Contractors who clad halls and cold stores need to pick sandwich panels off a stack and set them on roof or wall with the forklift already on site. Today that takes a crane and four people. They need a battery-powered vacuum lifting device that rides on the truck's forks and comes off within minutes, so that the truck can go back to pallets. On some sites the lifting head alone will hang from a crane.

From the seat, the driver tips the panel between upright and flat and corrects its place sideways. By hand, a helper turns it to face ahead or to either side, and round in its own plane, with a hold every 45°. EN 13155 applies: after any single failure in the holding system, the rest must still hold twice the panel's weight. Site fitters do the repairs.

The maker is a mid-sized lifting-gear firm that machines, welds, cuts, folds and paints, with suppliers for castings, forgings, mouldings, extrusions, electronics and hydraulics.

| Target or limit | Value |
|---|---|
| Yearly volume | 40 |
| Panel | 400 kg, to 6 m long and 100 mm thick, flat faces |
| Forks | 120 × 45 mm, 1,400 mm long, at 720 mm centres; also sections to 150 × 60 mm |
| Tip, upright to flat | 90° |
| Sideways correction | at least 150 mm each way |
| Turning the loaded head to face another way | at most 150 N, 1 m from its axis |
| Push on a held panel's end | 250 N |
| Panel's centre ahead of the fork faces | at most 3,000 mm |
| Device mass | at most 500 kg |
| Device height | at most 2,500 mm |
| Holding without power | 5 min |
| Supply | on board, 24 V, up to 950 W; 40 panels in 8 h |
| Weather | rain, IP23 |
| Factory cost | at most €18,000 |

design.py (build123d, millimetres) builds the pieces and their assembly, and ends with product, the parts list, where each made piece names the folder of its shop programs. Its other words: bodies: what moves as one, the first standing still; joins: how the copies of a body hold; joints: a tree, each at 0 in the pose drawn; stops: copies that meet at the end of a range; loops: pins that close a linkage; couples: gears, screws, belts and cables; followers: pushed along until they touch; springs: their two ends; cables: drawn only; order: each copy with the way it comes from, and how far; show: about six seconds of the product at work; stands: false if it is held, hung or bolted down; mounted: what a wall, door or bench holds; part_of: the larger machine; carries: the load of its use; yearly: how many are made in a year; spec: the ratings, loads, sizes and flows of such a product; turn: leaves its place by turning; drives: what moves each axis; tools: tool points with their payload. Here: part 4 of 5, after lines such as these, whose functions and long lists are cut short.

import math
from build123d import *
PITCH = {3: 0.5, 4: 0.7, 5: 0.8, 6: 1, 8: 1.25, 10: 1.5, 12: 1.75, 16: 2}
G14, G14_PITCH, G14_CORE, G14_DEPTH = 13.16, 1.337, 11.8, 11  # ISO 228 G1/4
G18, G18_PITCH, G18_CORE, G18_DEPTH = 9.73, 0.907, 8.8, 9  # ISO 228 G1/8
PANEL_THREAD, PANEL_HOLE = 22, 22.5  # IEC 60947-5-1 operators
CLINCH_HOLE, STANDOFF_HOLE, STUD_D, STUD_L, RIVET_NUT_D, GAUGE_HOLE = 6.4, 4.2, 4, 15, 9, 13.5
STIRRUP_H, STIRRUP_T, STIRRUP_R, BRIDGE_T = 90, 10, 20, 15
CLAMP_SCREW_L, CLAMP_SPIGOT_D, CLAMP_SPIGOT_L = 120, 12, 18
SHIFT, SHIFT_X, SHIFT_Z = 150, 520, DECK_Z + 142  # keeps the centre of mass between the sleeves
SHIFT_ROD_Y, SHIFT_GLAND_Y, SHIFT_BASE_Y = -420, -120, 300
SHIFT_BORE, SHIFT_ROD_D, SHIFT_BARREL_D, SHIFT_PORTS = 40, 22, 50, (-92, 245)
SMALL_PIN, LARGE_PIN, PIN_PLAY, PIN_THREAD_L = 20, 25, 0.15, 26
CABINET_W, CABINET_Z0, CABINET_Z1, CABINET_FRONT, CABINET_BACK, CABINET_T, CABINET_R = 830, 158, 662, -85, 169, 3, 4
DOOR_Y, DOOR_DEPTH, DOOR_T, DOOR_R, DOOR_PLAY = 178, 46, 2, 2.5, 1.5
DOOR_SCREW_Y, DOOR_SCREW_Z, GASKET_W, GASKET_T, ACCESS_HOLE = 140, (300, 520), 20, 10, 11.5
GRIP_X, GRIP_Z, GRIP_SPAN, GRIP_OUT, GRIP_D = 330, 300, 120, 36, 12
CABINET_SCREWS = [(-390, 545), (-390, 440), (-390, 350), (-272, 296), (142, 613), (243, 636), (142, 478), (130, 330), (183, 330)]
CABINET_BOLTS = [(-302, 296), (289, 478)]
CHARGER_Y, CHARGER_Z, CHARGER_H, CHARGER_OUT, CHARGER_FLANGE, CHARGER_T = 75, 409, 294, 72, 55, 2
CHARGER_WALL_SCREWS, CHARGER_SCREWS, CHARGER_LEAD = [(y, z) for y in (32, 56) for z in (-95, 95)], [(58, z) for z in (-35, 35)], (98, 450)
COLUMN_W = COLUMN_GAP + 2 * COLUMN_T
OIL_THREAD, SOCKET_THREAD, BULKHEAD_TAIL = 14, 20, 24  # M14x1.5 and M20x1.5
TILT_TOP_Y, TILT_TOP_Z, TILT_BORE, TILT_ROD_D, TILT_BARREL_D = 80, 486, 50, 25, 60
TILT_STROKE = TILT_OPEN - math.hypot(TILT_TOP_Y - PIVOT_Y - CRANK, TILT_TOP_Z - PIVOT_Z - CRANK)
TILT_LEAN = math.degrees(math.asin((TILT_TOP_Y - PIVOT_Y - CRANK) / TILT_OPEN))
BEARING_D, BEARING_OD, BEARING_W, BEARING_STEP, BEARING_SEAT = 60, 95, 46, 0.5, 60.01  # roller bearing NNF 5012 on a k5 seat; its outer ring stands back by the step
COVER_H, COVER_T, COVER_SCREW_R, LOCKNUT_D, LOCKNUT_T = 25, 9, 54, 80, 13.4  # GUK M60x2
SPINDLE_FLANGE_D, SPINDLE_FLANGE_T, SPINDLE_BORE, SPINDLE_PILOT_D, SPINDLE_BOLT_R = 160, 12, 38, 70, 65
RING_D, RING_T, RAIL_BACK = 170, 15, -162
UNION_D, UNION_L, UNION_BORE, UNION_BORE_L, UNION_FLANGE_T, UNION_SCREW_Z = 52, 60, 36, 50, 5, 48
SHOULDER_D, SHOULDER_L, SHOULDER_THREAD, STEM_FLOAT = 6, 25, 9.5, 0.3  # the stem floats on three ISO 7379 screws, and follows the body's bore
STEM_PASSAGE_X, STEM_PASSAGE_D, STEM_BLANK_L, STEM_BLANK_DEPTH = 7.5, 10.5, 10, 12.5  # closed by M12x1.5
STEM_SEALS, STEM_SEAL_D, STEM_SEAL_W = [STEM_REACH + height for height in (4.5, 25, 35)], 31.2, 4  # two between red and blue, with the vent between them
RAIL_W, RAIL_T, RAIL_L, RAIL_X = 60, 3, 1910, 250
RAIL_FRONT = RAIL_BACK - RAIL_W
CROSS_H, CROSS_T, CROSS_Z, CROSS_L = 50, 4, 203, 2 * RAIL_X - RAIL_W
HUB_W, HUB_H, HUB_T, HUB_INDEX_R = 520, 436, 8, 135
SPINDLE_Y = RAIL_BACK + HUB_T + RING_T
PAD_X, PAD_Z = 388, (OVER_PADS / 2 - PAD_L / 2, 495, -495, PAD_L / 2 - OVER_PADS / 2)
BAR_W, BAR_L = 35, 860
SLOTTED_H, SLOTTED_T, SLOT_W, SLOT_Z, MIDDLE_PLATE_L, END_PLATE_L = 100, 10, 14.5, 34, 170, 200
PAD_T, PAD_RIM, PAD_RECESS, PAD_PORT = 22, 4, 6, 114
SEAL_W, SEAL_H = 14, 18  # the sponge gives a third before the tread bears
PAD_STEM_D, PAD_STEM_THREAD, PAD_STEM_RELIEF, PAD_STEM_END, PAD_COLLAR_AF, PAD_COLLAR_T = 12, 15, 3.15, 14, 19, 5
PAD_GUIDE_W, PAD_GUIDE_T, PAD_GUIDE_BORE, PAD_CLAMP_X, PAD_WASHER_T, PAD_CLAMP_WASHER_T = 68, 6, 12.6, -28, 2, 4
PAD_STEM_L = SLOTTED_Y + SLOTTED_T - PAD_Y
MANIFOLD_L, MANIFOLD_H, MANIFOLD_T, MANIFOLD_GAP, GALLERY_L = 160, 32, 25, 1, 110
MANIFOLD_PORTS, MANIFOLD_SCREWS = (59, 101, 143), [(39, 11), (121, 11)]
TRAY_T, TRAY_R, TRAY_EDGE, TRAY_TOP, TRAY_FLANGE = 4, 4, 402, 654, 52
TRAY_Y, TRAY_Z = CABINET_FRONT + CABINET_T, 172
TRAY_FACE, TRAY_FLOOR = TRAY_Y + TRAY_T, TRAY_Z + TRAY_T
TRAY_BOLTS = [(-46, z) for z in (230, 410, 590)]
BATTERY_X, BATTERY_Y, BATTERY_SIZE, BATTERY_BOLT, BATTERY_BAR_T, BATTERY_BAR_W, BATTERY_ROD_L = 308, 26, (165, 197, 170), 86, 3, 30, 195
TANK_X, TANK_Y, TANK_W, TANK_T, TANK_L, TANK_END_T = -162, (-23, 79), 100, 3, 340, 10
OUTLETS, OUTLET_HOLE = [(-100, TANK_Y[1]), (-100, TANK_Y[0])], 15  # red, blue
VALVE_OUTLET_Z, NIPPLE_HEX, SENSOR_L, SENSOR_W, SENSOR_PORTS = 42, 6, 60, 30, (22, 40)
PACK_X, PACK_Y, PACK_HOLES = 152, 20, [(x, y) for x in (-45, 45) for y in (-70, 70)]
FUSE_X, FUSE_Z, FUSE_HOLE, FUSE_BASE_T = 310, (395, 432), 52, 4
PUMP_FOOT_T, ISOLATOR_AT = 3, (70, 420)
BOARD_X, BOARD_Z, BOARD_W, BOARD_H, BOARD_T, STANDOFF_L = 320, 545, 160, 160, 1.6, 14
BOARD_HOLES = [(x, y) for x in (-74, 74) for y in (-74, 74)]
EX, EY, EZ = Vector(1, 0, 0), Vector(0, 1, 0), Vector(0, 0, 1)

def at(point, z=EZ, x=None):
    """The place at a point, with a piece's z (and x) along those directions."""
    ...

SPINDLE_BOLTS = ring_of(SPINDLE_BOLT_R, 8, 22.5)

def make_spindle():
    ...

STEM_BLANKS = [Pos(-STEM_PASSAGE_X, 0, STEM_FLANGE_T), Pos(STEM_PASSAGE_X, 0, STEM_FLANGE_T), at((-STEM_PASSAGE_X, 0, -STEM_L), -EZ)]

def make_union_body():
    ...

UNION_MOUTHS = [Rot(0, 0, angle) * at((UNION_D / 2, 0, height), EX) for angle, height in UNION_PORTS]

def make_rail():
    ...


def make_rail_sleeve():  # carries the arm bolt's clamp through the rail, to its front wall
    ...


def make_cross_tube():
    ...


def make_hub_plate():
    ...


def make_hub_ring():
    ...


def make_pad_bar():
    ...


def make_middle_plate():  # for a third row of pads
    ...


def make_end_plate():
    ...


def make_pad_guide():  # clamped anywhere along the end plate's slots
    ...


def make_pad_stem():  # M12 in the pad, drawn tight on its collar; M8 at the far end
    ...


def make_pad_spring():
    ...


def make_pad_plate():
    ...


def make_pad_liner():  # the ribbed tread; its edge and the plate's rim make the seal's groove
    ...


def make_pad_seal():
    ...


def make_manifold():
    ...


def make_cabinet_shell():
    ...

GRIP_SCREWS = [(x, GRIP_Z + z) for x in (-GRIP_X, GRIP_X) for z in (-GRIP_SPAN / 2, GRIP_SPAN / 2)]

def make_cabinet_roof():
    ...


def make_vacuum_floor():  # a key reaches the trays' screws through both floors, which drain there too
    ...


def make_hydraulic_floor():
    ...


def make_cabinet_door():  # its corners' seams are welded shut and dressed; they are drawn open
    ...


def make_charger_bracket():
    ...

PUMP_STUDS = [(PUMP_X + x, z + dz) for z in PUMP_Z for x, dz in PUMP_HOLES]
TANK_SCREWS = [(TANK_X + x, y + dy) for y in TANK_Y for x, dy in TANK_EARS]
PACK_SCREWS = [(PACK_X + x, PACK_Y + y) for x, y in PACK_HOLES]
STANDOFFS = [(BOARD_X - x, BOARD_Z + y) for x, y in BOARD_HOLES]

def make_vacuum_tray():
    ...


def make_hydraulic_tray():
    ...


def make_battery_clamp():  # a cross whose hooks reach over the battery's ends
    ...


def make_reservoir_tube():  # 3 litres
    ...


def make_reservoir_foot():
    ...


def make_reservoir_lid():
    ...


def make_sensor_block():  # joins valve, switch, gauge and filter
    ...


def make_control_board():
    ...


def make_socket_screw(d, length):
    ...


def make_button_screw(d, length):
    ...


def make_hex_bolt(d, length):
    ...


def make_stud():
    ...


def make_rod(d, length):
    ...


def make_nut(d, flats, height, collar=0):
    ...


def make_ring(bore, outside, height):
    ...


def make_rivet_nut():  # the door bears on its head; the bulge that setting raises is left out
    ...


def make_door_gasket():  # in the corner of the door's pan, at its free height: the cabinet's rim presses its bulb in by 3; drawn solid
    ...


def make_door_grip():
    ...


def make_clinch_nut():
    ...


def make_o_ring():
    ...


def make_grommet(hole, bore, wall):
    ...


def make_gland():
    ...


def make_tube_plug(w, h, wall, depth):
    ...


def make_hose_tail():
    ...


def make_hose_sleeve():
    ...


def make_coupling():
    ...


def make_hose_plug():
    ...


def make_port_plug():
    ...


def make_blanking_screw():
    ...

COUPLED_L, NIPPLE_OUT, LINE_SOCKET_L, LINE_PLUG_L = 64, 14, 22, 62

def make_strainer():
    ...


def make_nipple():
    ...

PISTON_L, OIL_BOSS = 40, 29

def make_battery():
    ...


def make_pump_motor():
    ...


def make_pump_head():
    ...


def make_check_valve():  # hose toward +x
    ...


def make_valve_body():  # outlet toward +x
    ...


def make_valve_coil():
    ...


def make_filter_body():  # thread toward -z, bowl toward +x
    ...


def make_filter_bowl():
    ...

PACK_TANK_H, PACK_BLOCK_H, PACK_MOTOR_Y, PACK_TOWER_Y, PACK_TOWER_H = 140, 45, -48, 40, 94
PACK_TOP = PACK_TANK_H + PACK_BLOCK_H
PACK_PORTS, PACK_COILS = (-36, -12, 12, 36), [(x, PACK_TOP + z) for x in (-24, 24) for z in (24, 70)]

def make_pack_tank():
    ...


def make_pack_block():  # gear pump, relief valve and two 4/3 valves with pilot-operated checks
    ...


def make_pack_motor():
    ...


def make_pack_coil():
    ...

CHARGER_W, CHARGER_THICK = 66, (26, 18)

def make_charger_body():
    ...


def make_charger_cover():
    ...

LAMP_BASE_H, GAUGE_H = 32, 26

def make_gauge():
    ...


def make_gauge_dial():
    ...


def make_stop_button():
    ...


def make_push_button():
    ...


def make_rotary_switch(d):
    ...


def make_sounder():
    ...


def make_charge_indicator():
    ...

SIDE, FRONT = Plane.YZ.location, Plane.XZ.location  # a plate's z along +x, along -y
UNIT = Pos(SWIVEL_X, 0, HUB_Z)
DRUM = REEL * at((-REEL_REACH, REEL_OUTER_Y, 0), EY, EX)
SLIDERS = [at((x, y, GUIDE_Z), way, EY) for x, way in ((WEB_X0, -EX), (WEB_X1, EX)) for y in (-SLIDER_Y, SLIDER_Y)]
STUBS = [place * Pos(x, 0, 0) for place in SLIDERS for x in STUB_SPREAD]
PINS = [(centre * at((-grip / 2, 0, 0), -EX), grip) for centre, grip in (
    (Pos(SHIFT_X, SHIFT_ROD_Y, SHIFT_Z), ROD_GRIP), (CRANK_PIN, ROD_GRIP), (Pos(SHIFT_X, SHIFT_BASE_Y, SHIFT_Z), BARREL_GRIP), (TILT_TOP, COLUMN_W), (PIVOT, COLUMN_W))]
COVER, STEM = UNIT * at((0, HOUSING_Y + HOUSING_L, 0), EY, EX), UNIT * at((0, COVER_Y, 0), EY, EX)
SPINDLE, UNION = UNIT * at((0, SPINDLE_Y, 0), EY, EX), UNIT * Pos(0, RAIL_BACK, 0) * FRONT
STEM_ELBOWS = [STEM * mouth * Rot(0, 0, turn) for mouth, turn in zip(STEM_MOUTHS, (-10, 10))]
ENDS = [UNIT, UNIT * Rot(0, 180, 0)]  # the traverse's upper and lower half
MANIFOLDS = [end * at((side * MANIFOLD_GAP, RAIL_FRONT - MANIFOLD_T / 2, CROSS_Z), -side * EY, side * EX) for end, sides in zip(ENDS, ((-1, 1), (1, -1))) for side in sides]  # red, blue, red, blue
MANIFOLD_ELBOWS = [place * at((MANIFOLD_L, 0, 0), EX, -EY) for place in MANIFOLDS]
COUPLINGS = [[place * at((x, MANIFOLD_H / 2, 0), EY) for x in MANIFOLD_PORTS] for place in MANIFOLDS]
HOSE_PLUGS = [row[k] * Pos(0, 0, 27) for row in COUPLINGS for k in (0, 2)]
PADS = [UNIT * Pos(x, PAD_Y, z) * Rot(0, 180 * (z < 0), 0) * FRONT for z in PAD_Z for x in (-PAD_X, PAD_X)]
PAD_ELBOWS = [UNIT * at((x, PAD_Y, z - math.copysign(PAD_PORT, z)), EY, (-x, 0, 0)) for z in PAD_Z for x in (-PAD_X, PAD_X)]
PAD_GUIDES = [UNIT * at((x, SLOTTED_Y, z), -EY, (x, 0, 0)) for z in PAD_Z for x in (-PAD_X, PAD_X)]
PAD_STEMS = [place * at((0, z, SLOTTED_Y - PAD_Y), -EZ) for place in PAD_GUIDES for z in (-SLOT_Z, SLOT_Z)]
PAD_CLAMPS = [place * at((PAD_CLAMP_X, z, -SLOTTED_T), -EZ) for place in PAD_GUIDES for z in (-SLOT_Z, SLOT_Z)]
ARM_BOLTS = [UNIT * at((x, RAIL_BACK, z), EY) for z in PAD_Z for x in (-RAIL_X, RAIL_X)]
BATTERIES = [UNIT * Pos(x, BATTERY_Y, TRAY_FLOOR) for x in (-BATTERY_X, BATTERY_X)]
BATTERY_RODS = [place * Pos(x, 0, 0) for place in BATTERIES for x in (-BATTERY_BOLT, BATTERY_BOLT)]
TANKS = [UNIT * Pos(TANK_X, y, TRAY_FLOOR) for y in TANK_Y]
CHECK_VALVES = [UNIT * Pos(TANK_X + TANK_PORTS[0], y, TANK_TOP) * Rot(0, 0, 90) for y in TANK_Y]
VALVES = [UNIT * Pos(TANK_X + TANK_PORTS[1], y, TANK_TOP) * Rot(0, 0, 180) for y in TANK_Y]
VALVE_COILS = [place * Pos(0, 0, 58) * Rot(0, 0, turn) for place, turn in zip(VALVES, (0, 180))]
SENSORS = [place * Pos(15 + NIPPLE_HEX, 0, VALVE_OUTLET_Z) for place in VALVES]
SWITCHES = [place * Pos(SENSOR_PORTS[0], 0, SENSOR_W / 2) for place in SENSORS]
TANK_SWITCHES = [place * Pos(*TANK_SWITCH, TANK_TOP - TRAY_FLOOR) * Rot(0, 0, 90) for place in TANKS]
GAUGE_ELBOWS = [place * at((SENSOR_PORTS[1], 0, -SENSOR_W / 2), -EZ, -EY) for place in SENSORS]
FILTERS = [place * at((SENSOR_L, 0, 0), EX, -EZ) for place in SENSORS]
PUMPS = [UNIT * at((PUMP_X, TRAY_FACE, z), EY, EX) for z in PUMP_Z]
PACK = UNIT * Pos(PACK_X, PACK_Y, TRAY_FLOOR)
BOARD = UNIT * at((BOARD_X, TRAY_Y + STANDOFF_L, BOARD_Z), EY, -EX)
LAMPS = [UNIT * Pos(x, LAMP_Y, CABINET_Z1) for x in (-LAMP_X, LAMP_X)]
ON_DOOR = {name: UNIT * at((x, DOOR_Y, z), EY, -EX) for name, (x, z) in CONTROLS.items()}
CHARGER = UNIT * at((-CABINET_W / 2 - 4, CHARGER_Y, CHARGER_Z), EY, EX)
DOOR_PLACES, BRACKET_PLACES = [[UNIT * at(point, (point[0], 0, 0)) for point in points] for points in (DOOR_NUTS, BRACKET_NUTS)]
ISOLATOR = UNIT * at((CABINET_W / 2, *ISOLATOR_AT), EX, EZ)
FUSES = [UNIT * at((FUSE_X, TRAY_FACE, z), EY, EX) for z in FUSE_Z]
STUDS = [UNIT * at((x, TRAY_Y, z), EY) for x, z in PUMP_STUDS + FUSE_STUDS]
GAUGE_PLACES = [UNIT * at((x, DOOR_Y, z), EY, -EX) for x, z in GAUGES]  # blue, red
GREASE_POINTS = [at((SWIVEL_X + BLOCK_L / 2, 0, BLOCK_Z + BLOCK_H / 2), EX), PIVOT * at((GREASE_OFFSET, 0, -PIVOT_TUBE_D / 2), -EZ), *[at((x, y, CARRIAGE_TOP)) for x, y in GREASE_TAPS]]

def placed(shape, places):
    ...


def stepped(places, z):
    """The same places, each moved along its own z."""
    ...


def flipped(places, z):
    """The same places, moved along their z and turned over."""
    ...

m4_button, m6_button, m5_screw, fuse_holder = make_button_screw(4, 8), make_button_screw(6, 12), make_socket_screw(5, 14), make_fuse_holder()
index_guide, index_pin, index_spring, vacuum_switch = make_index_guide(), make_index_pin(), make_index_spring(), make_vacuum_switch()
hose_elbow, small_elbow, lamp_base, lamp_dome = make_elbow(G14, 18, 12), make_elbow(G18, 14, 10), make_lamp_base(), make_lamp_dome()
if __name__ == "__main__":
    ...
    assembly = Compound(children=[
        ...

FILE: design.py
        *placed(make_o_ring(), [STEM * Pos(0, 0, -z) for z in STEM_SEALS]),  # Union seal
        *placed(small_elbow, STEM_ELBOWS),  # Stem elbow
        *placed(make_blanking_screw(), [STEM * place for place in STEM_BLANKS]),  # Blanking screw
        *placed(make_port_plug(), [UNION * Pos(0, 0, UNION_L), *flipped(TANKS, 0)]),  # Port plug

        *placed(make_rail(), [UNIT * at((x, RAIL_BACK - RAIL_W / 2, 0), EY, EZ) for x in (-RAIL_X, RAIL_X)]),  # Rail
        *placed(make_tube_plug(RAIL_W, RAIL_W, RAIL_T, 12), [end * Pos(x, RAIL_BACK - RAIL_W / 2, RAIL_L / 2) for end in ENDS for x in (-RAIL_X, RAIL_X)]),  # Rail plug
        *placed(make_cross_tube(), [end * Pos(0, RAIL_BACK - RAIL_W / 2, CROSS_Z) * FRONT for end in ENDS]),  # Cross tube
        UNIT * Pos(0, RAIL_BACK + HUB_T, 0) * FRONT * make_hub_plate(),  # Hub plate-1
        UNIT * Pos(0, SPINDLE_Y, 0) * FRONT * make_hub_ring(),  # Hub ring-1
        SPINDLE * make_spindle(),  # Spindle-1
        *placed(make_hex_bolt(12, 25), [SPINDLE * Pos(x, y, SPINDLE_FLANGE_T) for x, y in SPINDLE_BOLTS]),  # Spindle bolt
        UNION * make_union_body(),  # Union body-1
        *placed(m6_button, [UNION * Pos(0, z, UNION_FLANGE_T) for z in (-UNION_SCREW_Z, UNION_SCREW_Z)]),  # Union screw
        *placed(make_hose_tail(), [UNION * mouth for mouth in UNION_MOUTHS]),  # Hose tail
        *placed(make_manifold(), MANIFOLDS),  # Manifold
        *placed(make_button_screw(4, 30), [end * at((side * (x + MANIFOLD_GAP), RAIL_FRONT - MANIFOLD_T, CROSS_Z + z), -EY) for end in ENDS for side in (-1, 1) for x, z in MANIFOLD_SCREWS]),  # Manifold screw
        *placed(hose_elbow, MANIFOLD_ELBOWS),  # Manifold elbow
        *placed(make_hose_sleeve(), [UNION * mouth * Pos(0, 0, 20) for mouth in UNION_MOUTHS] + [place * at((20, 0, 15), EX) for place in MANIFOLD_ELBOWS]),  # Hose sleeve
        *placed(make_coupling(), [place for row in COUPLINGS for place in row]),  # Quick coupling
        *placed(make_hose_plug(), HOSE_PLUGS),  # Hose plug
        *placed(make_pad_bar(), [UNIT * at((0, RAIL_FRONT, z), EY, EX) for z in PAD_Z]),  # Pad bar
        *placed(make_middle_plate(), [UNIT * Pos(0, RAIL_FRONT - BAR_W, z) * FRONT for z in PAD_Z]),  # Middle plate
        *placed(make_end_plate(), [UNIT * Pos(side * (BAR_L - END_PLATE_L) / 2, RAIL_FRONT - BAR_W, z) * FRONT for z in PAD_Z for side in (-1, 1)]),  # End plate
        *placed(make_rail_sleeve(), ARM_BOLTS),  # Rail sleeve
        *placed(make_ring(10.5, 20, 2), ARM_BOLTS),  # Arm washer
        *placed(make_hex_bolt(10, 80), stepped(ARM_BOLTS, 2)),  # Arm bolt
        *placed(make_pad_guide(), PAD_GUIDES),  # Pad guide
        *placed(make_ring(8.4, 23, PAD_CLAMP_WASHER_T), PAD_CLAMPS),  # Pad guide washer
        *placed(make_hex_bolt(8, 20), stepped(PAD_CLAMPS, PAD_CLAMP_WASHER_T)),  # Pad guide bolt
        *placed(make_pad_spring(), PAD_GUIDES),  # Pad spring
        *placed(make_pad_stem(), PAD_STEMS),  # Pad stem
        *placed(make_ring(8.4, 24, PAD_WASHER_T), stepped(PAD_STEMS, PAD_STEM_L)),  # Pad stem washer
        *placed(make_nut(8, 13, 6.8, 2.4), stepped(PAD_STEMS, PAD_STEM_L + PAD_WASHER_T)),  # Pad stem nut
        *placed(make_pad_plate(), PADS),  # Pad plate
        *placed(make_pad_liner(), stepped(PADS, PAD_T - PAD_RECESS)),  # Pad liner
        *placed(make_pad_seal(), stepped(PADS, PAD_T - PAD_RECESS)),  # Pad seal
        *placed(make_strainer(), [place * Pos(0, -PAD_PORT, PAD_T - PAD_RECESS) for place in PADS]),  # Pad strainer
        *placed(hose_elbow, PAD_ELBOWS),  # Pad elbow

        UNIT * make_vacuum_tray(),  # Vacuum tray-1
        *placed(make_grommet(OUTLET_HOLE, 10.5, TRAY_T), [UNIT * Pos(x, y, TRAY_FLOOR) for x, y in OUTLETS]),  # Tray grommet
        UNIT * make_hydraulic_tray(),  # Hydraulic tray-1
        *placed(make_hex_bolt(8, 16), [UNIT * at((side * (COLUMN_W / 2 + TRAY_T), y, z), side * EX) for side in (-1, 1) for y, z in TRAY_BOLTS]),  # Tray bolt
        *placed(make_battery(), BATTERIES),  # Battery
        *placed(make_battery_clamp(), flipped(BATTERIES, BATTERY_SIZE[2] + BATTERY_BAR_T)),  # Battery clamp
        *placed(make_rod(6, BATTERY_ROD_L), stepped(BATTERY_RODS, BATTERY_ROD_L - TRAY_T - 9)),  # Battery rod
        *placed(make_nut(6, 10, 5.2, 1.8), flipped(BATTERY_RODS, -TRAY_T) + stepped(BATTERY_RODS, BATTERY_SIZE[2] + BATTERY_BAR_T)),  # Battery nut
        *placed(make_reservoir_foot(), TANKS),  # Reservoir foot
        *placed(make_reservoir_tube(), [place * at((0, 0, TANK_END_T), EX, EZ) for place in TANKS]),  # Reservoir tube
        *placed(make_reservoir_lid(), stepped(TANKS, TANK_END_T + TANK_L)),  # Reservoir lid
        *placed(m6_button, [UNIT * at((x, y, TRAY_Z), -EZ) for x, y in TANK_SCREWS]),  # Reservoir screw
        *placed(make_check_valve(), CHECK_VALVES),  # Check valve
        *placed(make_valve_body(), VALVES),  # Vacuum valve
        *placed(make_valve_coil(), VALVE_COILS),  # Vacuum valve coil
        *placed(make_nipple(), [place * at((0, 0, 0), -EX) for place in SENSORS]),  # Nipple
        *placed(make_sensor_block(), SENSORS),  # Sensor block
        *placed(vacuum_switch, SWITCHES),  # Vacuum switch
        *placed(vacuum_switch, TANK_SWITCHES),  # Reservoir switch
        *placed(small_elbow, GAUGE_ELBOWS),  # Gauge elbow
        *placed(make_filter_body(), FILTERS),  # Filter
        *placed(make_filter_bowl(), [place * at((13, 0, 21), EX) for place in FILTERS]),  # Filter bowl

        *placed(make_pump_motor(), PUMPS),  # Pump motor
        *placed(make_pump_head(), PUMPS),  # Pump head
        PACK * make_pack_tank(),  # Oil tank-1
        PACK * Pos(0, 0, PACK_TANK_H) * make_pack_block(),  # Valve block-1
        PACK * Pos(0, PACK_MOTOR_Y, PACK_TOP) * make_pack_motor(),  # Hydraulic motor-1
        *placed(make_pack_coil(), [PACK * at((x, PACK_TOWER_Y + 25, z), EY) for x, z in PACK_COILS]),  # Oil valve coil
        *placed(m6_button, [UNIT * at((x, y, TRAY_Z), -EZ) for x, y in PACK_SCREWS]),  # Power pack screw
        FUSES[0] * fuse_holder,  # Main fuse-1
        FUSES[1] * fuse_holder,  # Charger fuse-1
        *placed(make_stud(), STUDS),  # Tray stud
        *placed(make_nut(4, 7, 3.2, 1.8), stepped(STUDS[:len(PUMP_STUDS)], TRAY_T + PUMP_FOOT_T) + stepped(STUDS[len(PUMP_STUDS):], TRAY_T + FUSE_BASE_T)),  # Tray nut
        *placed(make_ring(3, STANDOFF_HOLE, STANDOFF_L), [UNIT * at((x, TRAY_Y, z), EY) for x, z in STANDOFFS]),  # Standoff
        BOARD * make_control_board(),  # Control board-1
        *placed(make_socket_screw(3, 8), [BOARD * Pos(x, y, BOARD_T) for x, y in BOARD_HOLES]),  # Board screw

        UNIT * make_cabinet_shell(),  # Cabinet shell-1
        *placed(make_cabinet_roof(), [UNIT * Pos(0, 0, CABINET_Z1) * Rot(0, 180, 0), UNIT * Pos(0, 0, CABINET_Z1 - CABINET_T)]),  # Cabinet roof
        UNIT * Pos(0, 0, CABINET_Z0 + CABINET_T) * Rot(0, 180, 0) * make_vacuum_floor(),  # Vacuum floor-1
        UNIT * Pos(0, 0, CABINET_Z0) * make_hydraulic_floor(),  # Hydraulic floor-1
        *placed(m4_button, [UNIT * at((x, CABINET_FRONT, z), -EY) for x, z in CABINET_SCREWS]),  # Cabinet screw
        *placed(make_button_screw(8, 10), [UNIT * at((x, CABINET_FRONT, z), -EY) for x, z in CABINET_BOLTS]),  # Cabinet bolt
        *placed(make_clinch_nut(), flipped(BRACKET_PLACES, -CABINET_T)),  # Clinch nut
        *placed(make_rivet_nut(), DOOR_PLACES),  # Rivet nut
        *placed(make_gland(), [UNIT * at((x, y, CABINET_Z0), -EZ) for x, y in OUTLETS]),  # Hose gland
        *placed(make_nut(16, 20, 5), [UNIT * Pos(x, y, CABINET_Z0 + CABINET_T) for x, y in OUTLETS]),  # Gland nut
        UNIT * Pos(0, DOOR_Y, (CABINET_Z0 + CABINET_Z1) / 2) * FRONT * make_cabinet_door(),  # Cabinet door-1
        UNIT * Pos(0, DOOR_Y - DOOR_T, (CABINET_Z0 + CABINET_Z1) / 2) * FRONT * make_door_gasket(),  # Door gasket-1
        *placed(make_door_grip(), [UNIT * at((x, DOOR_Y, GRIP_Z), EY, EZ) for x in (-GRIP_X, GRIP_X)]),  # Door grip
        *placed(m6_button, [UNIT * at((x, DOOR_Y - DOOR_T, z), -EY) for x, z in GRIP_SCREWS]),  # Grip screw
        *placed(make_button_screw(6, 16), stepped(DOOR_PLACES, DOOR_PLAY + DOOR_T)),  # Door screw
        *placed(lamp_base, LAMPS[:1]),  # Red lamp base
        *placed(lamp_dome, stepped(LAMPS[:1], LAMP_BASE_H)),  # Red lamp
        *placed(lamp_base, LAMPS[1:]),  # Green lamp base
        *placed(lamp_dome, stepped(LAMPS[1:], LAMP_BASE_H)),  # Green lamp
        *placed(make_gauge(), GAUGE_PLACES),  # Gauge
        *placed(make_gauge_dial(), stepped(GAUGE_PLACES, GAUGE_H)),  # Gauge dial
        *placed(make_nut(G14, 17, 5), flipped(GAUGE_PLACES, -DOOR_T)),  # Gauge nut
        ISOLATOR * make_rotary_switch(56),  # Isolator-1
        ON_DOOR["stop"] * make_stop_button(),  # Stop button-1
        ON_DOOR["sounder"] * make_sounder(),  # Sounder-1
        ON_DOOR["indicator"] * make_charge_indicator(),  # Charge indicator-1
        ON_DOOR["selector"] * make_rotary_switch(30),  # Suction selector-1
        ON_DOOR["release"] * make_push_button(),  # Release button-1
        *placed(make_nut(PANEL_THREAD, 27, 6), flipped([*LAMPS, ISOLATOR], -CABINET_T) + flipped(ON_DOOR.values(), -DOOR_T)),  # Ring nut
        UNIT * at((-CABINET_W / 2, CHARGER_Y, CHARGER_Z), -EZ, -EY) * make_charger_bracket(),  # Charger bracket-1
        *placed(make_button_screw(5, 8), stepped(BRACKET_PLACES, CHARGER_T)),  # Bracket screw
        CHARGER * make_charger_body(),  # Charger-1
        CHARGER * Pos(0, 0, CHARGER_THICK[0]) * make_charger_cover(),  # Charger cover-1
        *placed(m4_button, [UNIT * at((-CABINET_W / 2 - out, CHARGER_Y - CHARGER_T, CHARGER_Z + z), -EY) for out, z in CHARGER_SCREWS]),  # Charger screw
        UNIT * at((-CABINET_W / 2, *CHARGER_LEAD), -EX) * make_grommet(12, 7.5, CABINET_T),  # Charger grommet-1
    ])


# The product

S235, S355, C45, ALU, ALU_SHEET = "mild steel S235", "structural steel S355", "steel C45", "aluminium 6061-T6", "aluminium 5052-H32"
ORANGE, ZINC, BRIGHT, BLACK, GREY, RUBBER = "#ee6a14 paint", "zinc steel", "aluminium", "black plastic", "#b9bcc0 paint", "black rubber"
MADE = [  # material, finish, pieces
    (S235, ORANGE, "Sleeve trough"),
    (S355, ORANGE, "Sleeve deck, Clamp stirrup, Clamp bridge, Guide channel, Guide end, Side tube, Rod lug, Chain tray, Post, Post foot, Reel pad, Plug pad, Carriage deck, Carriage web, Carriage spine, Slider stub, Outrigger, "
                   "Boom, Boom arm, Knee gusset, Side strut, Front strut, Swivel block, Boom disc, Index guide, Yoke disc, Stop pin, Swivel pin, Yoke cheek, Column plate, Column web, Column rear web, Column tie, Column sill, Column bulkhead, "
                   "Head housing, Head keel, Head cradle, Pivot tube, Rail, Cross tube, Hub plate, Hub ring, Reservoir foot, Reservoir tube, Reservoir lid"),
    (S235, "#b5561e paint", "Clamp handle"),
    (S235, "#8f8a6c paint", "Charger bracket"),
    (S235, ZINC, "Clamp screw, Slide shim, Pin loop, Rail sleeve, Battery clamp"),
    (S235, "steel", "Bearing shim"),
    (S355, ZINC, "Coupling pin, Swivel cap, Index lever, Vacuum tray, Hydraulic tray"),
    (C45, ZINC, "Rod pin, Barrel pin, Column pin, Index pin, Spindle, Pad stem"),
    ("stainless steel 303", "stainless steel", "Union stem"),
    ("phosphor bronze", "bronze", "Swivel bush, Pivot bush"),
    ("brass C260", "brass", "Pad guide"),
    ("acetal (POM)", "white plastic", "Slide block"),
    ("spring steel", ZINC, "Index spring, Pad spring"),
    (ALU, BRIGHT, "Head cover, Union body, Pad bar, Middle plate, End plate, Pad plate, Manifold, Sensor block"),
    (ALU_SHEET, GREY, "Cabinet shell, Cabinet roof, Vacuum floor, Hydraulic floor, Cabinet door"),
    ("rubber EPDM", RUBBER, "Pad liner"),
    ("FR4", "green plastic", "Control board"),
]
STANDARD = {  # screws and plain nuts go in with medium thread locker, and pipe threads with sealant
    "ISO4762 M3x8": "Board screw", "ISO4762 M5x14": "Plug screw", "ISO4762 M5x16": "Guide end screw",
    "ISO4762 M6x35": "Cover screw", "ISO4762 M8x16": "Reel bolt", "ISO4762 M10x30": "Swivel cap screw", "ISO2338 4x16": "Lever pin",
    "ISO7380 M4x8": "Cabinet screw, Charger screw, Chain screw, Conduit screw", "ISO7380 M4x30": "Manifold screw", "ISO7380 M5x8": "Bracket screw",
    "ISO7380 M6x12": "Union screw, Reservoir screw, Power pack screw, Grip screw", "ISO7380 M6x16": "Door screw", "ISO7380 M8x10": "Cabinet bolt",
    f"ROD M6x{BATTERY_ROD_L}": "Battery rod", "ISO4017 M8x16": "Tray bolt", "ISO4017 M8x20": "Post bolt, Pad guide bolt", "ISO4017 M10x80": "Arm bolt", "ISO4017 M12x25": "Spindle bolt",
    "ISO10511 M4": "Tray nut", "ISO7040 M6": "Battery nut", "ISO7040 M8": "Pad stem nut", "ISO10511 M16x1.5": "Pin nut", "ISO4035 M14x1.5": "Bulkhead nut", "ISO7089 M10": "Arm washer", "ISO7089 M16": "Pin washer",
    f"STUD M{STUD_D}x{STUD_L}": "Tray stud", "CLINCH M5": "Clinch nut", "STANDOFF M3x14": "Standoff", "ORING 31x3": "Union seal", "GLAND M16": "Hose gland",
}


def thread(male, d, pitch, start, end):
    return {"male": male, "d": d, "pitch": pitch, "from": list(start), "to": list(end)}


def stud(d, pitch, length):
    return thread(True, d, pitch, (0, 0, 0), (0, 0, -length))


def tapped(d, pitch, depth, x=0, y=0):
    return thread(False, d, pitch, (x, y, 0), (x, y, depth))


def bought(name, material, finish, grams, *threads):
    return {"bought": name, "material": material, "finish": finish, "grams": grams, **({"threads": list(threads)} if threads else {})}


SHIFT_CYLINDER = f"hydraulic cylinder {SHIFT_BORE}/{SHIFT_ROD_D} x {2 * SHIFT}, double acting, 16 MPa"
TILT_CYLINDER = f"hydraulic cylinder {TILT_BORE}/{TILT_ROD_D} x {TILT_STROKE:.0f}, double acting, 16 MPa, with load-holding valve"
SPRING_REEL, STATION = "spring cable reel with ratchet, slip ring and swivel bracket, 15 m of 12 x 1.5", "pendant station IP65, five hold-to-run buttons and a selector: stop, work and, against a spring, release"
CONNECTOR, BEARING, QUICK = "rectangular connector 10 B, 10 poles, surface housing with hood and glands", "sealed two-row cylindrical roller bearing NNF 5012, 60 x 95 x 46", "self-sealing quick coupling for vacuum, NW5, G1/8, with hose plug"
PUMP, VALVE, FILTER = "diaphragm vacuum pump 24 V 60 W, 30 l/min, -85 kPa", "3/2 impulse valve G1/4 for vacuum, latches at suction and at release, two windings 24 V 8 W", "vacuum line filter G1/4, 40 micron"
POWER_PACK, CHARGING = "hydraulic power pack 24 V 800 W, 1.5 l/min, 12 MPa, on a steel tank with tapped feet, with contactor and two 4/3 valves", "battery charger IP65, class II, with fused mains inlet, 24 V 8 A"
RED_LAMP, GREEN_LAMP, DIAL_GAUGE = "LED beacon red, 24 V 3 W", "LED beacon green, 24 V 3 W", "vacuum gauge 63, -100 to 0 kPa, G1/4 at the back"
OIL_COUPLING, LINE_CONNECTOR = "self-sealing oil coupling ISO 7241-A DN6, 35 MPa, bulkhead ends M14x1.5", "round connector M23, 9 poles, IP67, panel socket M20 and cable plug"
SWITCH, FILLER = "electronic vacuum switch G1/8, 24 V, PNP output", "MAG welding wire G3Si1"
PANEL_STUD = stud(PANEL_THREAD, 1.5, 14)
BOUGHT = {
    "Fork blade": {**bought("fork blade 120 x 45 of the truck", "steel", "#3c3a36 paint", 52000), "prop": True},  # the truck's, and it carries the lifter
    **{name: bought(FILLER, "steel", ORANGE, grams) for name, grams in (("Sleeve bead", 14), ("Mouth bead", 6), ("Bridge bead", 9), ("Tube bead", 12))},
    "Handle cap": bought("round end cap 20", "rubber", RUBBER, 4),
    "Post cap": bought("ribbed tube plug 50 x 50", "LDPE", BLACK, 13),
    "Side tube plug": bought("ribbed tube plug 100 x 80", "LDPE", BLACK, 40),
    "Rail plug": bought("ribbed tube plug 60 x 60", "LDPE", BLACK, 18),
    "Shift barrel": bought(SHIFT_CYLINDER, "steel", ORANGE, 3650, *[thread(False, G14, G14_PITCH, (0, -OIL_BOSS, y - SHIFT_GLAND_Y), (0, 8 - OIL_BOSS, y - SHIFT_GLAND_Y)) for y in SHIFT_PORTS]),
    "Shift rod": bought(SHIFT_CYLINDER, "steel", "chrome", 2050),
    "Tilt barrel": bought(TILT_CYLINDER, "steel", ORANGE, 5200),
    "Tilt rod": bought(TILT_CYLINDER, "steel", "chrome", 2700),
    "Oil elbow": bought("hydraulic elbow G1/4, adjustable", "steel", ZINC, 80, stud(G14, G14_PITCH, 7)),
    "Reel bracket": bought(SPRING_REEL, "steel", "black paint", 1400),
    "Reel frame": bought(SPRING_REEL, "steel", "black paint", 5000),
    "Reel drum": bought(SPRING_REEL, "steel", "#f5a41e paint", 7000),
    "Reel coil": bought(SPRING_REEL, "rubber", RUBBER, 4500),
    "Reel screw": bought(SPRING_REEL, "steel", ZINC, 3),
    "Roller screw": bought(SPRING_REEL, "steel", ZINC, 3),
    "Chain end": bought("end bracket with strain relief for energy chain 15 x 20, R45", "PA6", BLACK, 12),
    "Cable clip": bought("cushioned P-clip DIN 3016, 11", "steel", ZINC, 8),
    "Cable stop": bought(SPRING_REEL, "rubber", RUBBER, 350),
    "Pendant lid": bought(STATION, "PC", "#d5d7d6 plastic", 420),
    "Pendant base": bought(STATION, "PC", "#2a2a2c plastic", 260),
    "Pendant gland": bought(STATION, "PA6", "#d5d7d6 plastic", 20),
    "Pendant legend": bought(STATION, "aluminium", "#2350b4 paint", 45),
    "Pendant button": bought(STATION, "aluminium", "chrome", 25),
    "Pendant selector": bought(STATION, "PA6", BLACK, 6),
    "Plug base": bought(CONNECTOR, "aluminium", "#9a9da0 paint", 260),
    "Plug lever": bought(CONNECTOR, "steel", ZINC, 70),
    "Plug hood": bought(CONNECTOR, "aluminium", "#9a9da0 paint", 230),
    "Plug gland": bought(CONNECTOR, "brass", "nickel", 50),
    "Line grommet": bought("slit cable grommet for a 40 hole", "rubber", RUBBER, 8),
    "Roof grommet": bought("slit cable grommet for a 25 hole", "rubber", RUBBER, 4),
    "Conduit flange": bought("split flange for corrugated conduit NW29", "PA6", BLACK, 18),
    "Oil coupling": bought(OIL_COUPLING, "steel", ZINC, 130, stud(OIL_THREAD, 1.5, BULKHEAD_TAIL)),
    "Oil nipple": bought(OIL_COUPLING, "steel", ZINC, 55, stud(OIL_THREAD, 1.5, BULKHEAD_TAIL)),
    "Hose nut": bought("swivel nut M14x1.5 of a swaged hose end DN6", "steel", ZINC, 16, tapped(OIL_THREAD, 1.5, 16)),
    "Line socket": bought(LINE_CONNECTOR, "brass", "nickel", 60, stud(SOCKET_THREAD, 1.5, 14), thread(True, 23, 1, (0, 0, LINE_SOCKET_L), (0, 0, LINE_SOCKET_L - 12))),
    "Line plug": bought(LINE_CONNECTOR, "brass", "nickel", 95, thread(False, 23, 1, (0, 0, -12), (0, 0, 0))),
    "Socket nut": bought("locknut M20x1.5", "brass", "nickel", 6, tapped(SOCKET_THREAD, 1.5, 4)),
    "Tray grommet": bought("cable grommet for a 15 hole", "rubber", RUBBER, 2),
    "Charger grommet": bought("cable grommet for a 12 hole", "rubber", RUBBER, 1),
    "Linch pin": bought("linch pin DIN 11023, 6 mm, with spring clip", "spring steel", ZINC, 25),
    "Crank bush": bought("wrapped plain bush 20 x 23 x 20", "bronze", "bronze", 15),
    "Bearing outer ring": bought(BEARING, "steel", "steel", 680),
    "Bearing inner ring": bought(BEARING, "steel", "steel", 520),
    "Grease nipple": bought("grease nipple DIN 71412 A, M6", "steel", ZINC, 2, stud(6, PITCH[6], 5.5)),
    "Locknut": bought("self-locking shaft nut GUK M60x2", "steel", ZINC, 170, tapped(BEARING_D, 2, LOCKNUT_T)),
    "Stem screw": bought(f"shoulder screw ISO 7379, {SHOULDER_D} x {SHOULDER_L}, M5", "steel", ZINC, 9, stud(5, PITCH[5], SHOULDER_THREAD)),
    "Stem elbow": bought("hose elbow G1/8, swivelling", "brass", "nickel", 22, stud(G18, G18_PITCH, 7)),
    "Gauge elbow": bought("hose elbow G1/8, swivelling", "brass", "nickel", 22, stud(G18, G18_PITCH, 7)),
    "Manifold elbow": bought("hose elbow G1/4, swivelling", "brass", "nickel", 40, stud(G14, G14_PITCH, 7)),
    "Pad elbow": bought("hose elbow G1/4, swivelling", "brass", "nickel", 40, stud(G14, G14_PITCH, 7)),
    "Port plug": bought("screw plug DIN 908, G1/8", "brass", "nickel", 7, stud(G18, G18_PITCH, 7)),
    "Blanking screw": bought("headless sealing screw DIN 906, M12x1.5", "brass", "brass", 7, stud(12, 1.5, STEM_BLANK_L)),
    "Hose tail": bought("hose tail G1/8", "brass", "nickel", 25, stud(G18, G18_PITCH, 6)),
    "Hose sleeve": bought("heat-shrink hose sleeve 12", "rubber", RUBBER, 6),
    "Quick coupling": bought(QUICK, "brass", "nickel", 32, stud(G18, G18_PITCH, 7)),
    "Hose plug": bought(QUICK, "brass", "nickel", 14),
    "Pad guide washer": bought("hardened clamping washer DIN 6340, M8", "steel", ZINC, 11),
    "Pad stem washer": bought("large washer ISO 7093, M8", "steel", ZINC, 6),
    "Pad seal": bought(f"soft closed-cell EPDM sponge profile {SEAL_W} x {SEAL_H}, 35 kPa at a quarter, joined endless", "foam", RUBBER, 60),
    "Pad strainer": bought("screw-in strainer G1/4", "brass", "nickel", 14, stud(G14, G14_PITCH, 6)),
    "Battery": bought("sealed lead battery 12 V 40 Ah", "ABS", "dark grey plastic", 13500),
    "Check valve": bought("check valve G1/4 with hose tail", "brass", "brass", 110, stud(G14, G14_PITCH, 8)),
    "Vacuum valve": bought(VALVE, "brass", "brass", 300, stud(G14, G14_PITCH, 8), thread(False, G14, G14_PITCH, (15, 0, VALVE_OUTLET_Z), (5, 0, VALVE_OUTLET_Z))),
    "Vacuum valve coil": bought(VALVE, "PA6", BLACK, 140),
    "Nipple": bought("double nipple G1/4", "brass", "brass", 22, stud(G14, G14_PITCH, 8), thread(True, G14, G14_PITCH, (0, 0, NIPPLE_HEX), (0, 0, NIPPLE_HEX + 8))),
    "Vacuum switch": bought(SWITCH, "PA6", "blue plastic", 60, stud(G18, G18_PITCH, 6)),
    "Reservoir switch": bought(SWITCH, "PA6", "blue plastic", 60, stud(G18, G18_PITCH, 6)),
    "Filter": bought(FILTER, "PP", BLACK, 35, stud(G14, G14_PITCH, 8)),
    "Filter bowl": bought(FILTER, "PC", "clear", 8),
    "Pump motor": bought(PUMP, "steel", "black paint", 1100),
    "Pump head": bought(PUMP, "aluminium", BRIGHT, 650),
    "Oil tank": bought(POWER_PACK, "steel", "black paint", 3000, *[tapped(6, PITCH[6], 11, x, y) for x, y in PACK_HOLES]),
    "Valve block": bought(POWER_PACK, "aluminium", BRIGHT, 4800),
    "Hydraulic motor": bought(POWER_PACK, "steel", "black paint", 4500),
    "Oil valve coil": bought(POWER_PACK, "steel", BLACK, 220),
    "Main fuse": bought("fuse holder with 80 A bolt-in fuse", "PBT", BLACK, 110),
    "Charger fuse": bought("fuse holder with 20 A bolt-in fuse", "PBT", BLACK, 110),
    "Rivet nut": bought("blind rivet nut M6, flat head", "steel", ZINC, 4, thread(False, 6, PITCH[6], (0, 0, -11.5), (0, 0, DOOR_PLAY))),
    "Door gasket": bought(f"self-adhesive EPDM sponge P-profile {GASKET_W} x {GASKET_T}, hollow, closes with 40 N/m", "foam", RUBBER, 60),
    "Door grip": bought(f"bow handle {GRIP_SPAN}, tapped M6", "aluminium", BRIGHT, 52, *[tapped(6, PITCH[6], 12, side * GRIP_SPAN / 2) for side in (-1, 1)]),
    "Gauge nut": bought("locknut G1/4", "brass", "brass", 6, tapped(G14, G14_PITCH, 5)),
    "Gland nut": bought("gland locknut M16x1.5", "PA6", "light grey plastic", 1, tapped(16, 1.5, 5)),
    "Red lamp base": bought(RED_LAMP, "PC", BLACK, 90, PANEL_STUD),
    "Red lamp": bought(RED_LAMP, "PC", "#c8201a plastic", 45),
    "Green lamp base": bought(GREEN_LAMP, "PC", BLACK, 90, PANEL_STUD),
    "Green lamp": bought(GREEN_LAMP, "PC", "#2fb02a plastic", 45),
    "Gauge": bought(DIAL_GAUGE, "stainless steel", "stainless steel", 190, stud(G14, G14_PITCH, 14)),
    "Gauge dial": bought(DIAL_GAUGE, "aluminium", "white paint", 8),
    "Isolator": bought("battery isolator switch 24 V 100 A", "PA6", "red plastic", 140, PANEL_STUD),
    "Stop button": bought("emergency stop button 22, latching, 24 V 6 A", "PA6", "red plastic", 60, PANEL_STUD),
    "Sounder": bought("piezo sounder 22, 5 to 30 V 20 mA, 100 dB", "PA6", BLACK, 35, PANEL_STUD),
    "Charge indicator": bought("battery charge indicator 24 V", "PC", BLACK, 30, PANEL_STUD),
    "Suction selector": bought("selector switch 22, springs back from release to suction, 24 V 6 A", "PA6", BLACK, 45, PANEL_STUD),
    "Release button": bought("push button 22, 24 V 6 A", "PA6", "blue plastic", 35, PANEL_STUD),
    "Ring nut": bought("panel nut M22x1.5", "PA6", BLACK, 2, tapped(PANEL_THREAD, 1.5, 6)),
    "Charger": bought(CHARGING, "aluminium", "#2b2b2b paint", 900, *[tapped(4, PITCH[4], 9, CHARGER_OUT - 2 - out - CHARGER_W, z) for out, z in CHARGER_SCREWS]),
    "Charger cover": bought(CHARGING, "aluminium", "#6f6f6a paint", 300),
}
PIECES = {name: {"folder": name.lower().replace(" ", "_"), "material": material, "finish": finish} for material, finish, names in MADE for name in names.split(", ")}
PIECES |= {name: {"bought": size} for size, names in STANDARD.items() for name in names.split(", ")} | BOUGHT
PIECES["Clamp screw"]["threads"] = [thread(True, 16, PITCH[16], (0, 0, 0), (0, 0, CLAMP_SCREW_L))]
PIECES["Clamp bridge"]["threads"] = [tapped(16, PITCH[16], BRIDGE_T)]
for name, (_, grip) in zip(("Rod pin", "Barrel pin", "Column pin"), PINS[1:]):
    PIECES[name]["threads"] = [thread(True, 16, 1.5, (0, 0, -grip - 2.5), (0, 0, -grip - PIN_THREAD_L))]
PIECES["Pad stem"]["threads"] = [thread(True, 12, PITCH[12], (0, 0, -PAD_STEM_RELIEF), (0, 0, -PAD_STEM_THREAD)), thread(True, 8, PITCH[8], (0, 0, PAD_STEM_L + PAD_WASHER_T), (0, 0, PAD_STEM_L + PAD_STEM_END))]
PIECES["Union seal"]["material"] = "rubber NBR"


def copies(text):
    """'Rail 1-2, Hub plate' gives Rail-1, Rail-2 and Hub plate-1; a group's name stays."""
    names = []
    for item in text.split(", "):
        name, _, numbers = item.rpartition(" ") if item[-1].isdigit() else (item, "", "1")
        first, _, last = numbers.partition("-")
        names += [item] if item[0] == "@" else [f"{name}-{n}" for n in range(int(first), int(last or first) + 1)]
    return names


def joined(how, *pairs):
    """'A to B': a single copy goes with all on the other side; longer lists are shared out in order."""
    joins = []
    for pair in pairs:
        many, few = sorted((copies(side) for side in pair.split(" to ")), key=len, reverse=True)
        joins += [[copy, few[k * len(few) // len(many)], how] for k, copy in enumerate(many)]
    return joins


def xyz(place):
    return [round(value, 3) for value in (place.position if isinstance(place, Location) else place)]


def put(text, way=None, travel=100):
    return {"put": copies(text), **({"from": xyz(way), "travel": travel} if way else {})}


def put_along(name, places, travel=40, first=1):
    """Each copy goes in along its own z; those that share a way go in together."""
    ways = {}
    for n, place in enumerate(places, first):
        ways.setdefault(tuple(xyz(place.z_axis.direction)), []).append(f"{name}-{n}")
    return [{"put": names, "from": list(way), "travel": travel} for way, names in ways.items()]


def group(name, *steps):
    return {"group": name, "steps": list(steps)}


def joint(name, kind, on, moves, place, axis, span=None, **more):
    return {"name": name, "type": kind, "on": on, "moves": moves, "at": xyz(place), "axis": xyz(axis), **({"range": list(span)} if span else {}), **more}


def stop(name, value, first, second):
    return {"joint": name, "at": value, "between": [first, second]}


def spring(copy, place, start, length, first, second):
    return {"copy": copy, "from": [first, xyz(place * Pos(0, 0, start))], "to": [second, xyz(place * Pos(0, 0, start + length))]}


PAD_NUMBERS, LOCKS = range(1, len(PADS) + 1), [("swivel", "carriage"), ("rotation", "head")]
TILT_WAY = Vector(0, math.sin(math.radians(TILT_LEAN)), math.cos(math.radians(TILT_LEAN)))
REEL_WAY, CORD_OUT = DRUM.z_axis.direction, 900
BODIES = {
    "base": copies("Sleeve trough 1-2"),
    "right clamp": copies("Clamp screw 1, Clamp handle 1, Handle cap 1-2"),
    "left clamp": copies("Clamp screw 2, Clamp handle 2, Handle cap 3-4"),
    "drum": copies("Reel drum, Reel coil, Reel screw 1-5"),
    "pendant": copies("Pendant lid, Pendant base, Pendant gland, Pendant legend, Pendant button 1-6, Pendant selector"),
    "carriage": copies(
        "Carriage deck, Carriage web 1-2, Carriage spine, Slider stub 1-8, Slide shim 1-4, Slide block 1-4, Grease nipple 3-6, Outrigger 1-2, Boom, Boom arm, Knee gusset 1-2, Side strut 1-2, Front strut, "
        "Line grommet, Conduit flange, Conduit screw 1-2, Chain end 2, Cable clip 2, Chain screw 4-6, "
        "Swivel block, Boom disc, Swivel bush 1-2, Grease nipple 1, Index guide 1, Index spring 1, Barrel pin, Pin washer 3, Pin nut 3"),
    "shift rod": copies("Shift rod"),
    "shift barrel": copies("Shift barrel, Oil elbow 1-2"),
    "swivel bolt": copies("Index pin 1, Lever pin 1"),
    "swivel lever": copies("Index lever 1"),
    "unit": copies(
        "Yoke disc, Stop pin, Swivel pin, Swivel cap, Swivel cap screw 1-3, Yoke cheek 1-2, Coupling pin 1-2, Pin loop 1-2, Linch pin 1-2, Column plate 1-2, Column web, Column rear web, Column tie, Column sill, Roof grommet 1-3, "
        "Column bulkhead, Oil coupling 1-2, Oil nipple 1-2, Bulkhead nut 1-2, Hose nut 1-4, Line socket, Line plug, Socket nut, Reservoir switch 1-2, Cabinet bolt 1-2, Door grip 1-2, Grip screw 1-4, "
        "Column pin 1-2, Pin washer 4-5, Pin nut 4-5, Vacuum tray, Tray grommet 1-2, Hydraulic tray, Tray bolt 1-6, Battery 1-2, Battery clamp 1-2, Battery rod 1-4, Battery nut 1-8, "
        "Reservoir foot 1-2, Reservoir tube 1-2, Reservoir lid 1-2, Reservoir screw 1-4, Port plug 2-3, Check valve 1-2, Vacuum valve 1-2, Vacuum valve coil 1-2, Nipple 1-2, Sensor block 1-2, "
        "Vacuum switch 1-2, Gauge elbow 1-2, Filter 1-2, Filter bowl 1-2, Pump motor 1-2, Pump head 1-2, Tray stud 1-12, Tray nut 1-12, Oil tank, Valve block, Hydraulic motor, Oil valve coil 1-4, "
        "Power pack screw 1-4, Main fuse, Charger fuse, Standoff 1-4, Control board, Board screw 1-4, Cabinet shell, Cabinet roof 1-2, Vacuum floor, Hydraulic floor, Cabinet screw 1-9, "
        "Clinch nut 1-4, Rivet nut 1-4, Hose gland 1-2, Gland nut 1-2, Cabinet door, Door gasket, Door screw 1-4, Red lamp base, Red lamp, Green lamp base, Green lamp, Gauge 1-2, Gauge dial 1-2, Gauge nut 1-2, Isolator, Stop button, "
        "Sounder, Charge indicator, Suction selector, Release button, Ring nut 1-8, Charger bracket, Bracket screw 1-4, Charger, Charger cover, Charger screw 1-2, Charger grommet"),
    "tilt barrel": copies("Tilt barrel"),
    "tilt rod": copies("Tilt rod, Rod pin 2, Pin washer 2, Pin nut 2"),
    "head": copies(
        "Head housing, Head keel, Head cradle, Pivot tube, Pivot bush 1-2, Crank bush, Grease nipple 2, Bearing outer ring 1-2, Bearing shim, Head cover, Cover screw 1-4, Union stem, Stem screw 1-3, "
        "Union seal 1-3, Stem elbow 1-2, Blanking screw 1-3, Index guide 2, Index spring 2"),
    "rotation bolt": copies("Index pin 2, Lever pin 2"),
    "rotation lever": copies("Index lever 2"),
    "traverse": copies(
        "Hub plate, Hub ring, Rail 1-2, Rail plug 1-4, Cross tube 1-2, Spindle, Spindle bolt 1-8, Bearing inner ring 1-2, Locknut, Union body, Union screw 1-2, Port plug 1, "
        "Hose tail 1-4, Manifold 1-4, Manifold screw 1-8, Manifold elbow 1-4, Hose sleeve 1-8, Quick coupling 1-12, Hose plug 1-8, Pad bar 1-4, Middle plate 1-4, End plate 1-8, "
        "Rail sleeve 1-8, Arm washer 1-8, Arm bolt 1-8, Pad guide 1-8, Pad guide washer 1-16, Pad guide bolt 1-16, Pad spring 1-8"),
    **{f"pad {n}": copies(f"Pad plate {n}, Pad liner {n}, Pad seal {n}, Pad strainer {n}, Pad elbow {n}") + [f"Pad {name}-{k}" for name in ("stem", "stem washer", "stem nut") for k in (2 * n - 1, 2 * n)]
       for n in PAD_NUMBERS},
}
JOINS = [
    *joined("weld", "Sleeve trough 1-2 to Sleeve deck 1-2", "Clamp stirrup 1-2 to Clamp bridge 1-2", "Clamp bridge 1-2 to Sleeve deck 1-2", "Clamp screw 1-2 to Clamp handle 1-2",
            "Guide channel 1-2 to Sleeve deck 1", "Guide channel 1-2 to Sleeve deck 2", "Side tube to Sleeve deck 1, Guide channel 1-2, Rod lug 1-2", "Post to Post foot, Reel pad, Plug pad",
            "Sleeve bead 1-16 to Sleeve deck 1-2", "Mouth bead 1-4 to Sleeve deck 1-2", "Bridge bead 1-4 to Clamp bridge 1-2", "Tube bead 1-3 to Side tube", "Chain tray to Sleeve deck 1-2",
            "Carriage deck to Carriage web 1-2, Carriage spine, Outrigger 1-2, Boom, Side strut 1-2, Front strut", "Carriage spine to Carriage web 1-2", "Slider stub 1-8 to Carriage web 1-2",
            "Boom to Boom arm, Knee gusset 1-2, Side strut 1-2, Front strut", "Boom arm to Knee gusset 1-2, Swivel block", "Boom disc to Swivel block, Index guide 1",
            "Yoke disc to Swivel pin, Yoke cheek 1-2, Stop pin", "Coupling pin 1-2 to Pin loop 1-2", "Column web to Column plate 1-2, Column tie", "Column tie to Column plate 1-2", "Column sill to Column rear web",
            "Column bulkhead to Column plate 1-2", "Column rear web to Column plate 1-2",
            "Head keel to Head housing, Head cradle, Pivot tube", "Head cradle to Head housing, Index guide 2", "Hub plate to Rail 1-2, Cross tube 1-2, Hub ring", "Cross tube 1-2 to Rail 1", "Cross tube 1-2 to Rail 2",
            "Pad bar 1-4 to Middle plate 1-4", "Pad bar 1-4 to End plate 1-8", "Reservoir tube 1-2 to Reservoir foot 1-2", "Reservoir tube 1-2 to Reservoir lid 1-2",
            "Cabinet shell to Cabinet roof 1-2, Vacuum floor, Hydraulic floor"),
    # Tube plugs and caps, the wrapped bush, the dowels and the clinched parts are drawn at the size of their seats, without their ribs, oversize or knurls
    *joined("press", "Handle cap 1-4 to Clamp handle 1-2", "Side tube plug 1-2 to Side tube", "Post cap to Post", "Rail plug 1, Rail plug 4 to Rail 1", "Rail plug 2-3 to Rail 2", "Swivel bush 1-2 to Swivel block",
            "Pivot bush 1-2 to Pivot tube", "Crank bush to Head keel", "Lever pin 1-2 to Index pin 1-2", "Bearing inner ring 1-2 to Spindle", "Clinch nut 1-4 to Cabinet shell", "Standoff 1-4, Tray stud 9-12 to Hydraulic tray", "Tray stud 1-8 to Vacuum tray"),
    *joined("crimp", "Rivet nut 1-4 to Cabinet shell"),
    *joined("crimp", "Hose sleeve 1-8 to Hose tail 1-4, Manifold elbow 1-4"),  # shrunk on over hose and tail
    *joined("clamp", "Linch pin 1-2 to Coupling pin 1-2"),
    *joined("glue", "Pad liner 1-8 to Pad plate 1-8", "Pad seal 1-8 to Pad plate 1-8", "Door gasket to Cabinet door"),
]
PIN_STEPS = [[put(f"{pin}", -EX, grip + 40), put(f"Pin washer {n}", EX, 40), put(f"Pin nut {n}", EX, 40)]
             for n, (pin, (_, grip)) in enumerate(zip(("Rod pin 1", "Rod pin 2", "Barrel pin", "Column pin 1", "Column pin 2"), PINS), 1)]
ORDER = [
    group("yoke", put("Yoke disc"), put("Swivel pin", -EZ, 220), put("Stop pin", EZ, 40), put("Yoke cheek 1-2", -EZ)),  # the stop pin's plug weld is ground flush before a cheek covers it
    group("swivel head", put("Swivel block"), put("Boom disc", -EZ), put("Index guide 1", EZ)),  # bored as one, before it goes on the arm
    group("carriage", put("Carriage deck"), put("Carriage spine", -EZ), put("Carriage web 1-2", -EZ), *put_along("Slider stub", STUBS), put("Outrigger 1-2", EZ), put("Front strut", EZ),
          put("Boom", EZ, 300), put("Side strut 1", -EY), put("Side strut 2", EY), put("Boom arm", EX), put("Knee gusset 1", -EY), put("Knee gusset 2", EY), put("@swivel head", EX),
          put("Swivel bush 1", -EZ), put("Swivel bush 2", EZ), put("Grease nipple 1", EX, 20), *put_along("Grease nipple", GREASE_POINTS[2:], 20, 3),
          put("Line grommet", EY, 40), put("Conduit flange", -EZ, 40), put("Conduit screw 1-2", -EZ, 20), put("Chain end 2, Cable clip 2", EZ, 30), put("Chain screw 4-6", EZ, 30),
          *put_along("Slide shim", SLIDERS, 60), *put_along("Slide block", SLIDERS, 60), put("Index spring 1", -EZ), put("Index pin 1", -EZ, 120), put("Index lever 1", EZ, 40), put("Lever pin 1", EY, 30),
          put("@yoke", -EZ, 220), put("Swivel cap", EZ), put("Swivel cap screw 1-3", EZ)),
    group("post", put("Post foot"), put("Post", EZ), put("Reel pad, Plug pad", -EX), put("Post cap", EZ)),
    group("pad arms", put("Pad bar 1-4"), put("Middle plate 1-4, End plate 1-8", -EY)),
    group("head", put("Head keel"), put("Pivot tube", EX), put("Head housing", EZ), put("Head cradle", -EY), put("Index guide 2", EY), put("Pivot bush 1", -EX), put("Pivot bush 2", EX), put("Crank bush", EX), put("Grease nipple 2", -EZ, 20),
          put("Bearing outer ring 1, Bearing inner ring 1", EY, 120), put("Bearing shim", EY), put("Bearing outer ring 2, Bearing inner ring 2", EY),
          put("Index spring 2", -EY), put("Index pin 2", -EY, 120), put("Index lever 2", EY, 40), put("Lever pin 2", EX, 30)),
    group("stem", put("Union stem"), put("Union seal 1-3", -EY, 50), put("Blanking screw 1-2", EY, 20), put("Blanking screw 3", -EY, 20), *put_along("Stem elbow", STEM_ELBOWS)),
    group("pads", put("Pad plate 1-8"), put("Pad stem 1-16", EY), put("Pad liner 1-8", -EY), put("Pad seal 1-8", -EY), put("Pad strainer 1-8", -EY), put("Pad elbow 1-8", EY)),
    group("manifolds", put("Manifold 1-4"), *put_along("Manifold elbow", MANIFOLD_ELBOWS), put("Hose sleeve 5-6", -EZ), put("Hose sleeve 7-8", EZ),
          put("Quick coupling 1-6, Hose plug 1-4", EZ), put("Quick coupling 7-12, Hose plug 5-8", -EZ)),
    group("union", put("Union body"), put("Port plug 1", -EY), *put_along("Hose tail", [UNION * mouth for mouth in UNION_MOUTHS]), *put_along("Hose sleeve", [UNION * mouth for mouth in UNION_MOUTHS])),
    group("traverse", put("Hub plate"), put("Hub ring", EY), put("Rail 1-2", -EY), put("Cross tube 1-2", -EY), put("Rail plug 1-2", EZ), put("Rail plug 3-4", -EZ), put("Spindle", EY), put("Spindle bolt 1-8", EY),
          put("@head", EY, 150), put("Locknut", EY), put("Head cover", EY), put("Cover screw 1-4", EY), put("@stem", EY, 230), put("Stem screw 1-3", EY),
          put("@union", -EY), put("Union screw 1-2", -EY), put("@manifolds", -EY), put("Manifold screw 1-8", -EY), put("@pad arms", -EY), put("Rail sleeve 1-8", EY), put("Arm washer 1-8", EY), put("Arm bolt 1-8", EY),
          put("Pad guide 1-8", -EY), put("Pad guide washer 1-16", EY, 30), put("Pad guide bolt 1-16", EY, 30), put("Pad spring 1-8", -EY), put("@pads", -EY), put("Pad stem washer 1-16", EY, 30), put("Pad stem nut 1-16", EY, 30)),
    *[group(f"{colour} store", put(f"Reservoir foot {n}"), put(f"Reservoir tube {n}", EZ), put(f"Reservoir lid {n}", EZ), put(f"Reservoir switch {n}", EZ), put(f"Check valve {n}", EZ),
            put(f"Vacuum valve {n}, Vacuum valve coil {n}", EZ), put(f"Nipple {n}", -EX), put(f"Sensor block {n}", -EX), put(f"Vacuum switch {n}", EZ), put(f"Gauge elbow {n}", -EZ), put(f"Filter {n}, Filter bowl {n}", -EX)) for n, colour in ((1, "blue"), (2, "red"))],
    group("hydraulic bay", put("Hydraulic tray"), put("Standoff 1-4, Tray stud 9-12", -EY), put("Control board", EY), put("Board screw 1-4", EY), put("Main fuse, Charger fuse", EY), put("Tray nut 9-12", EY)),
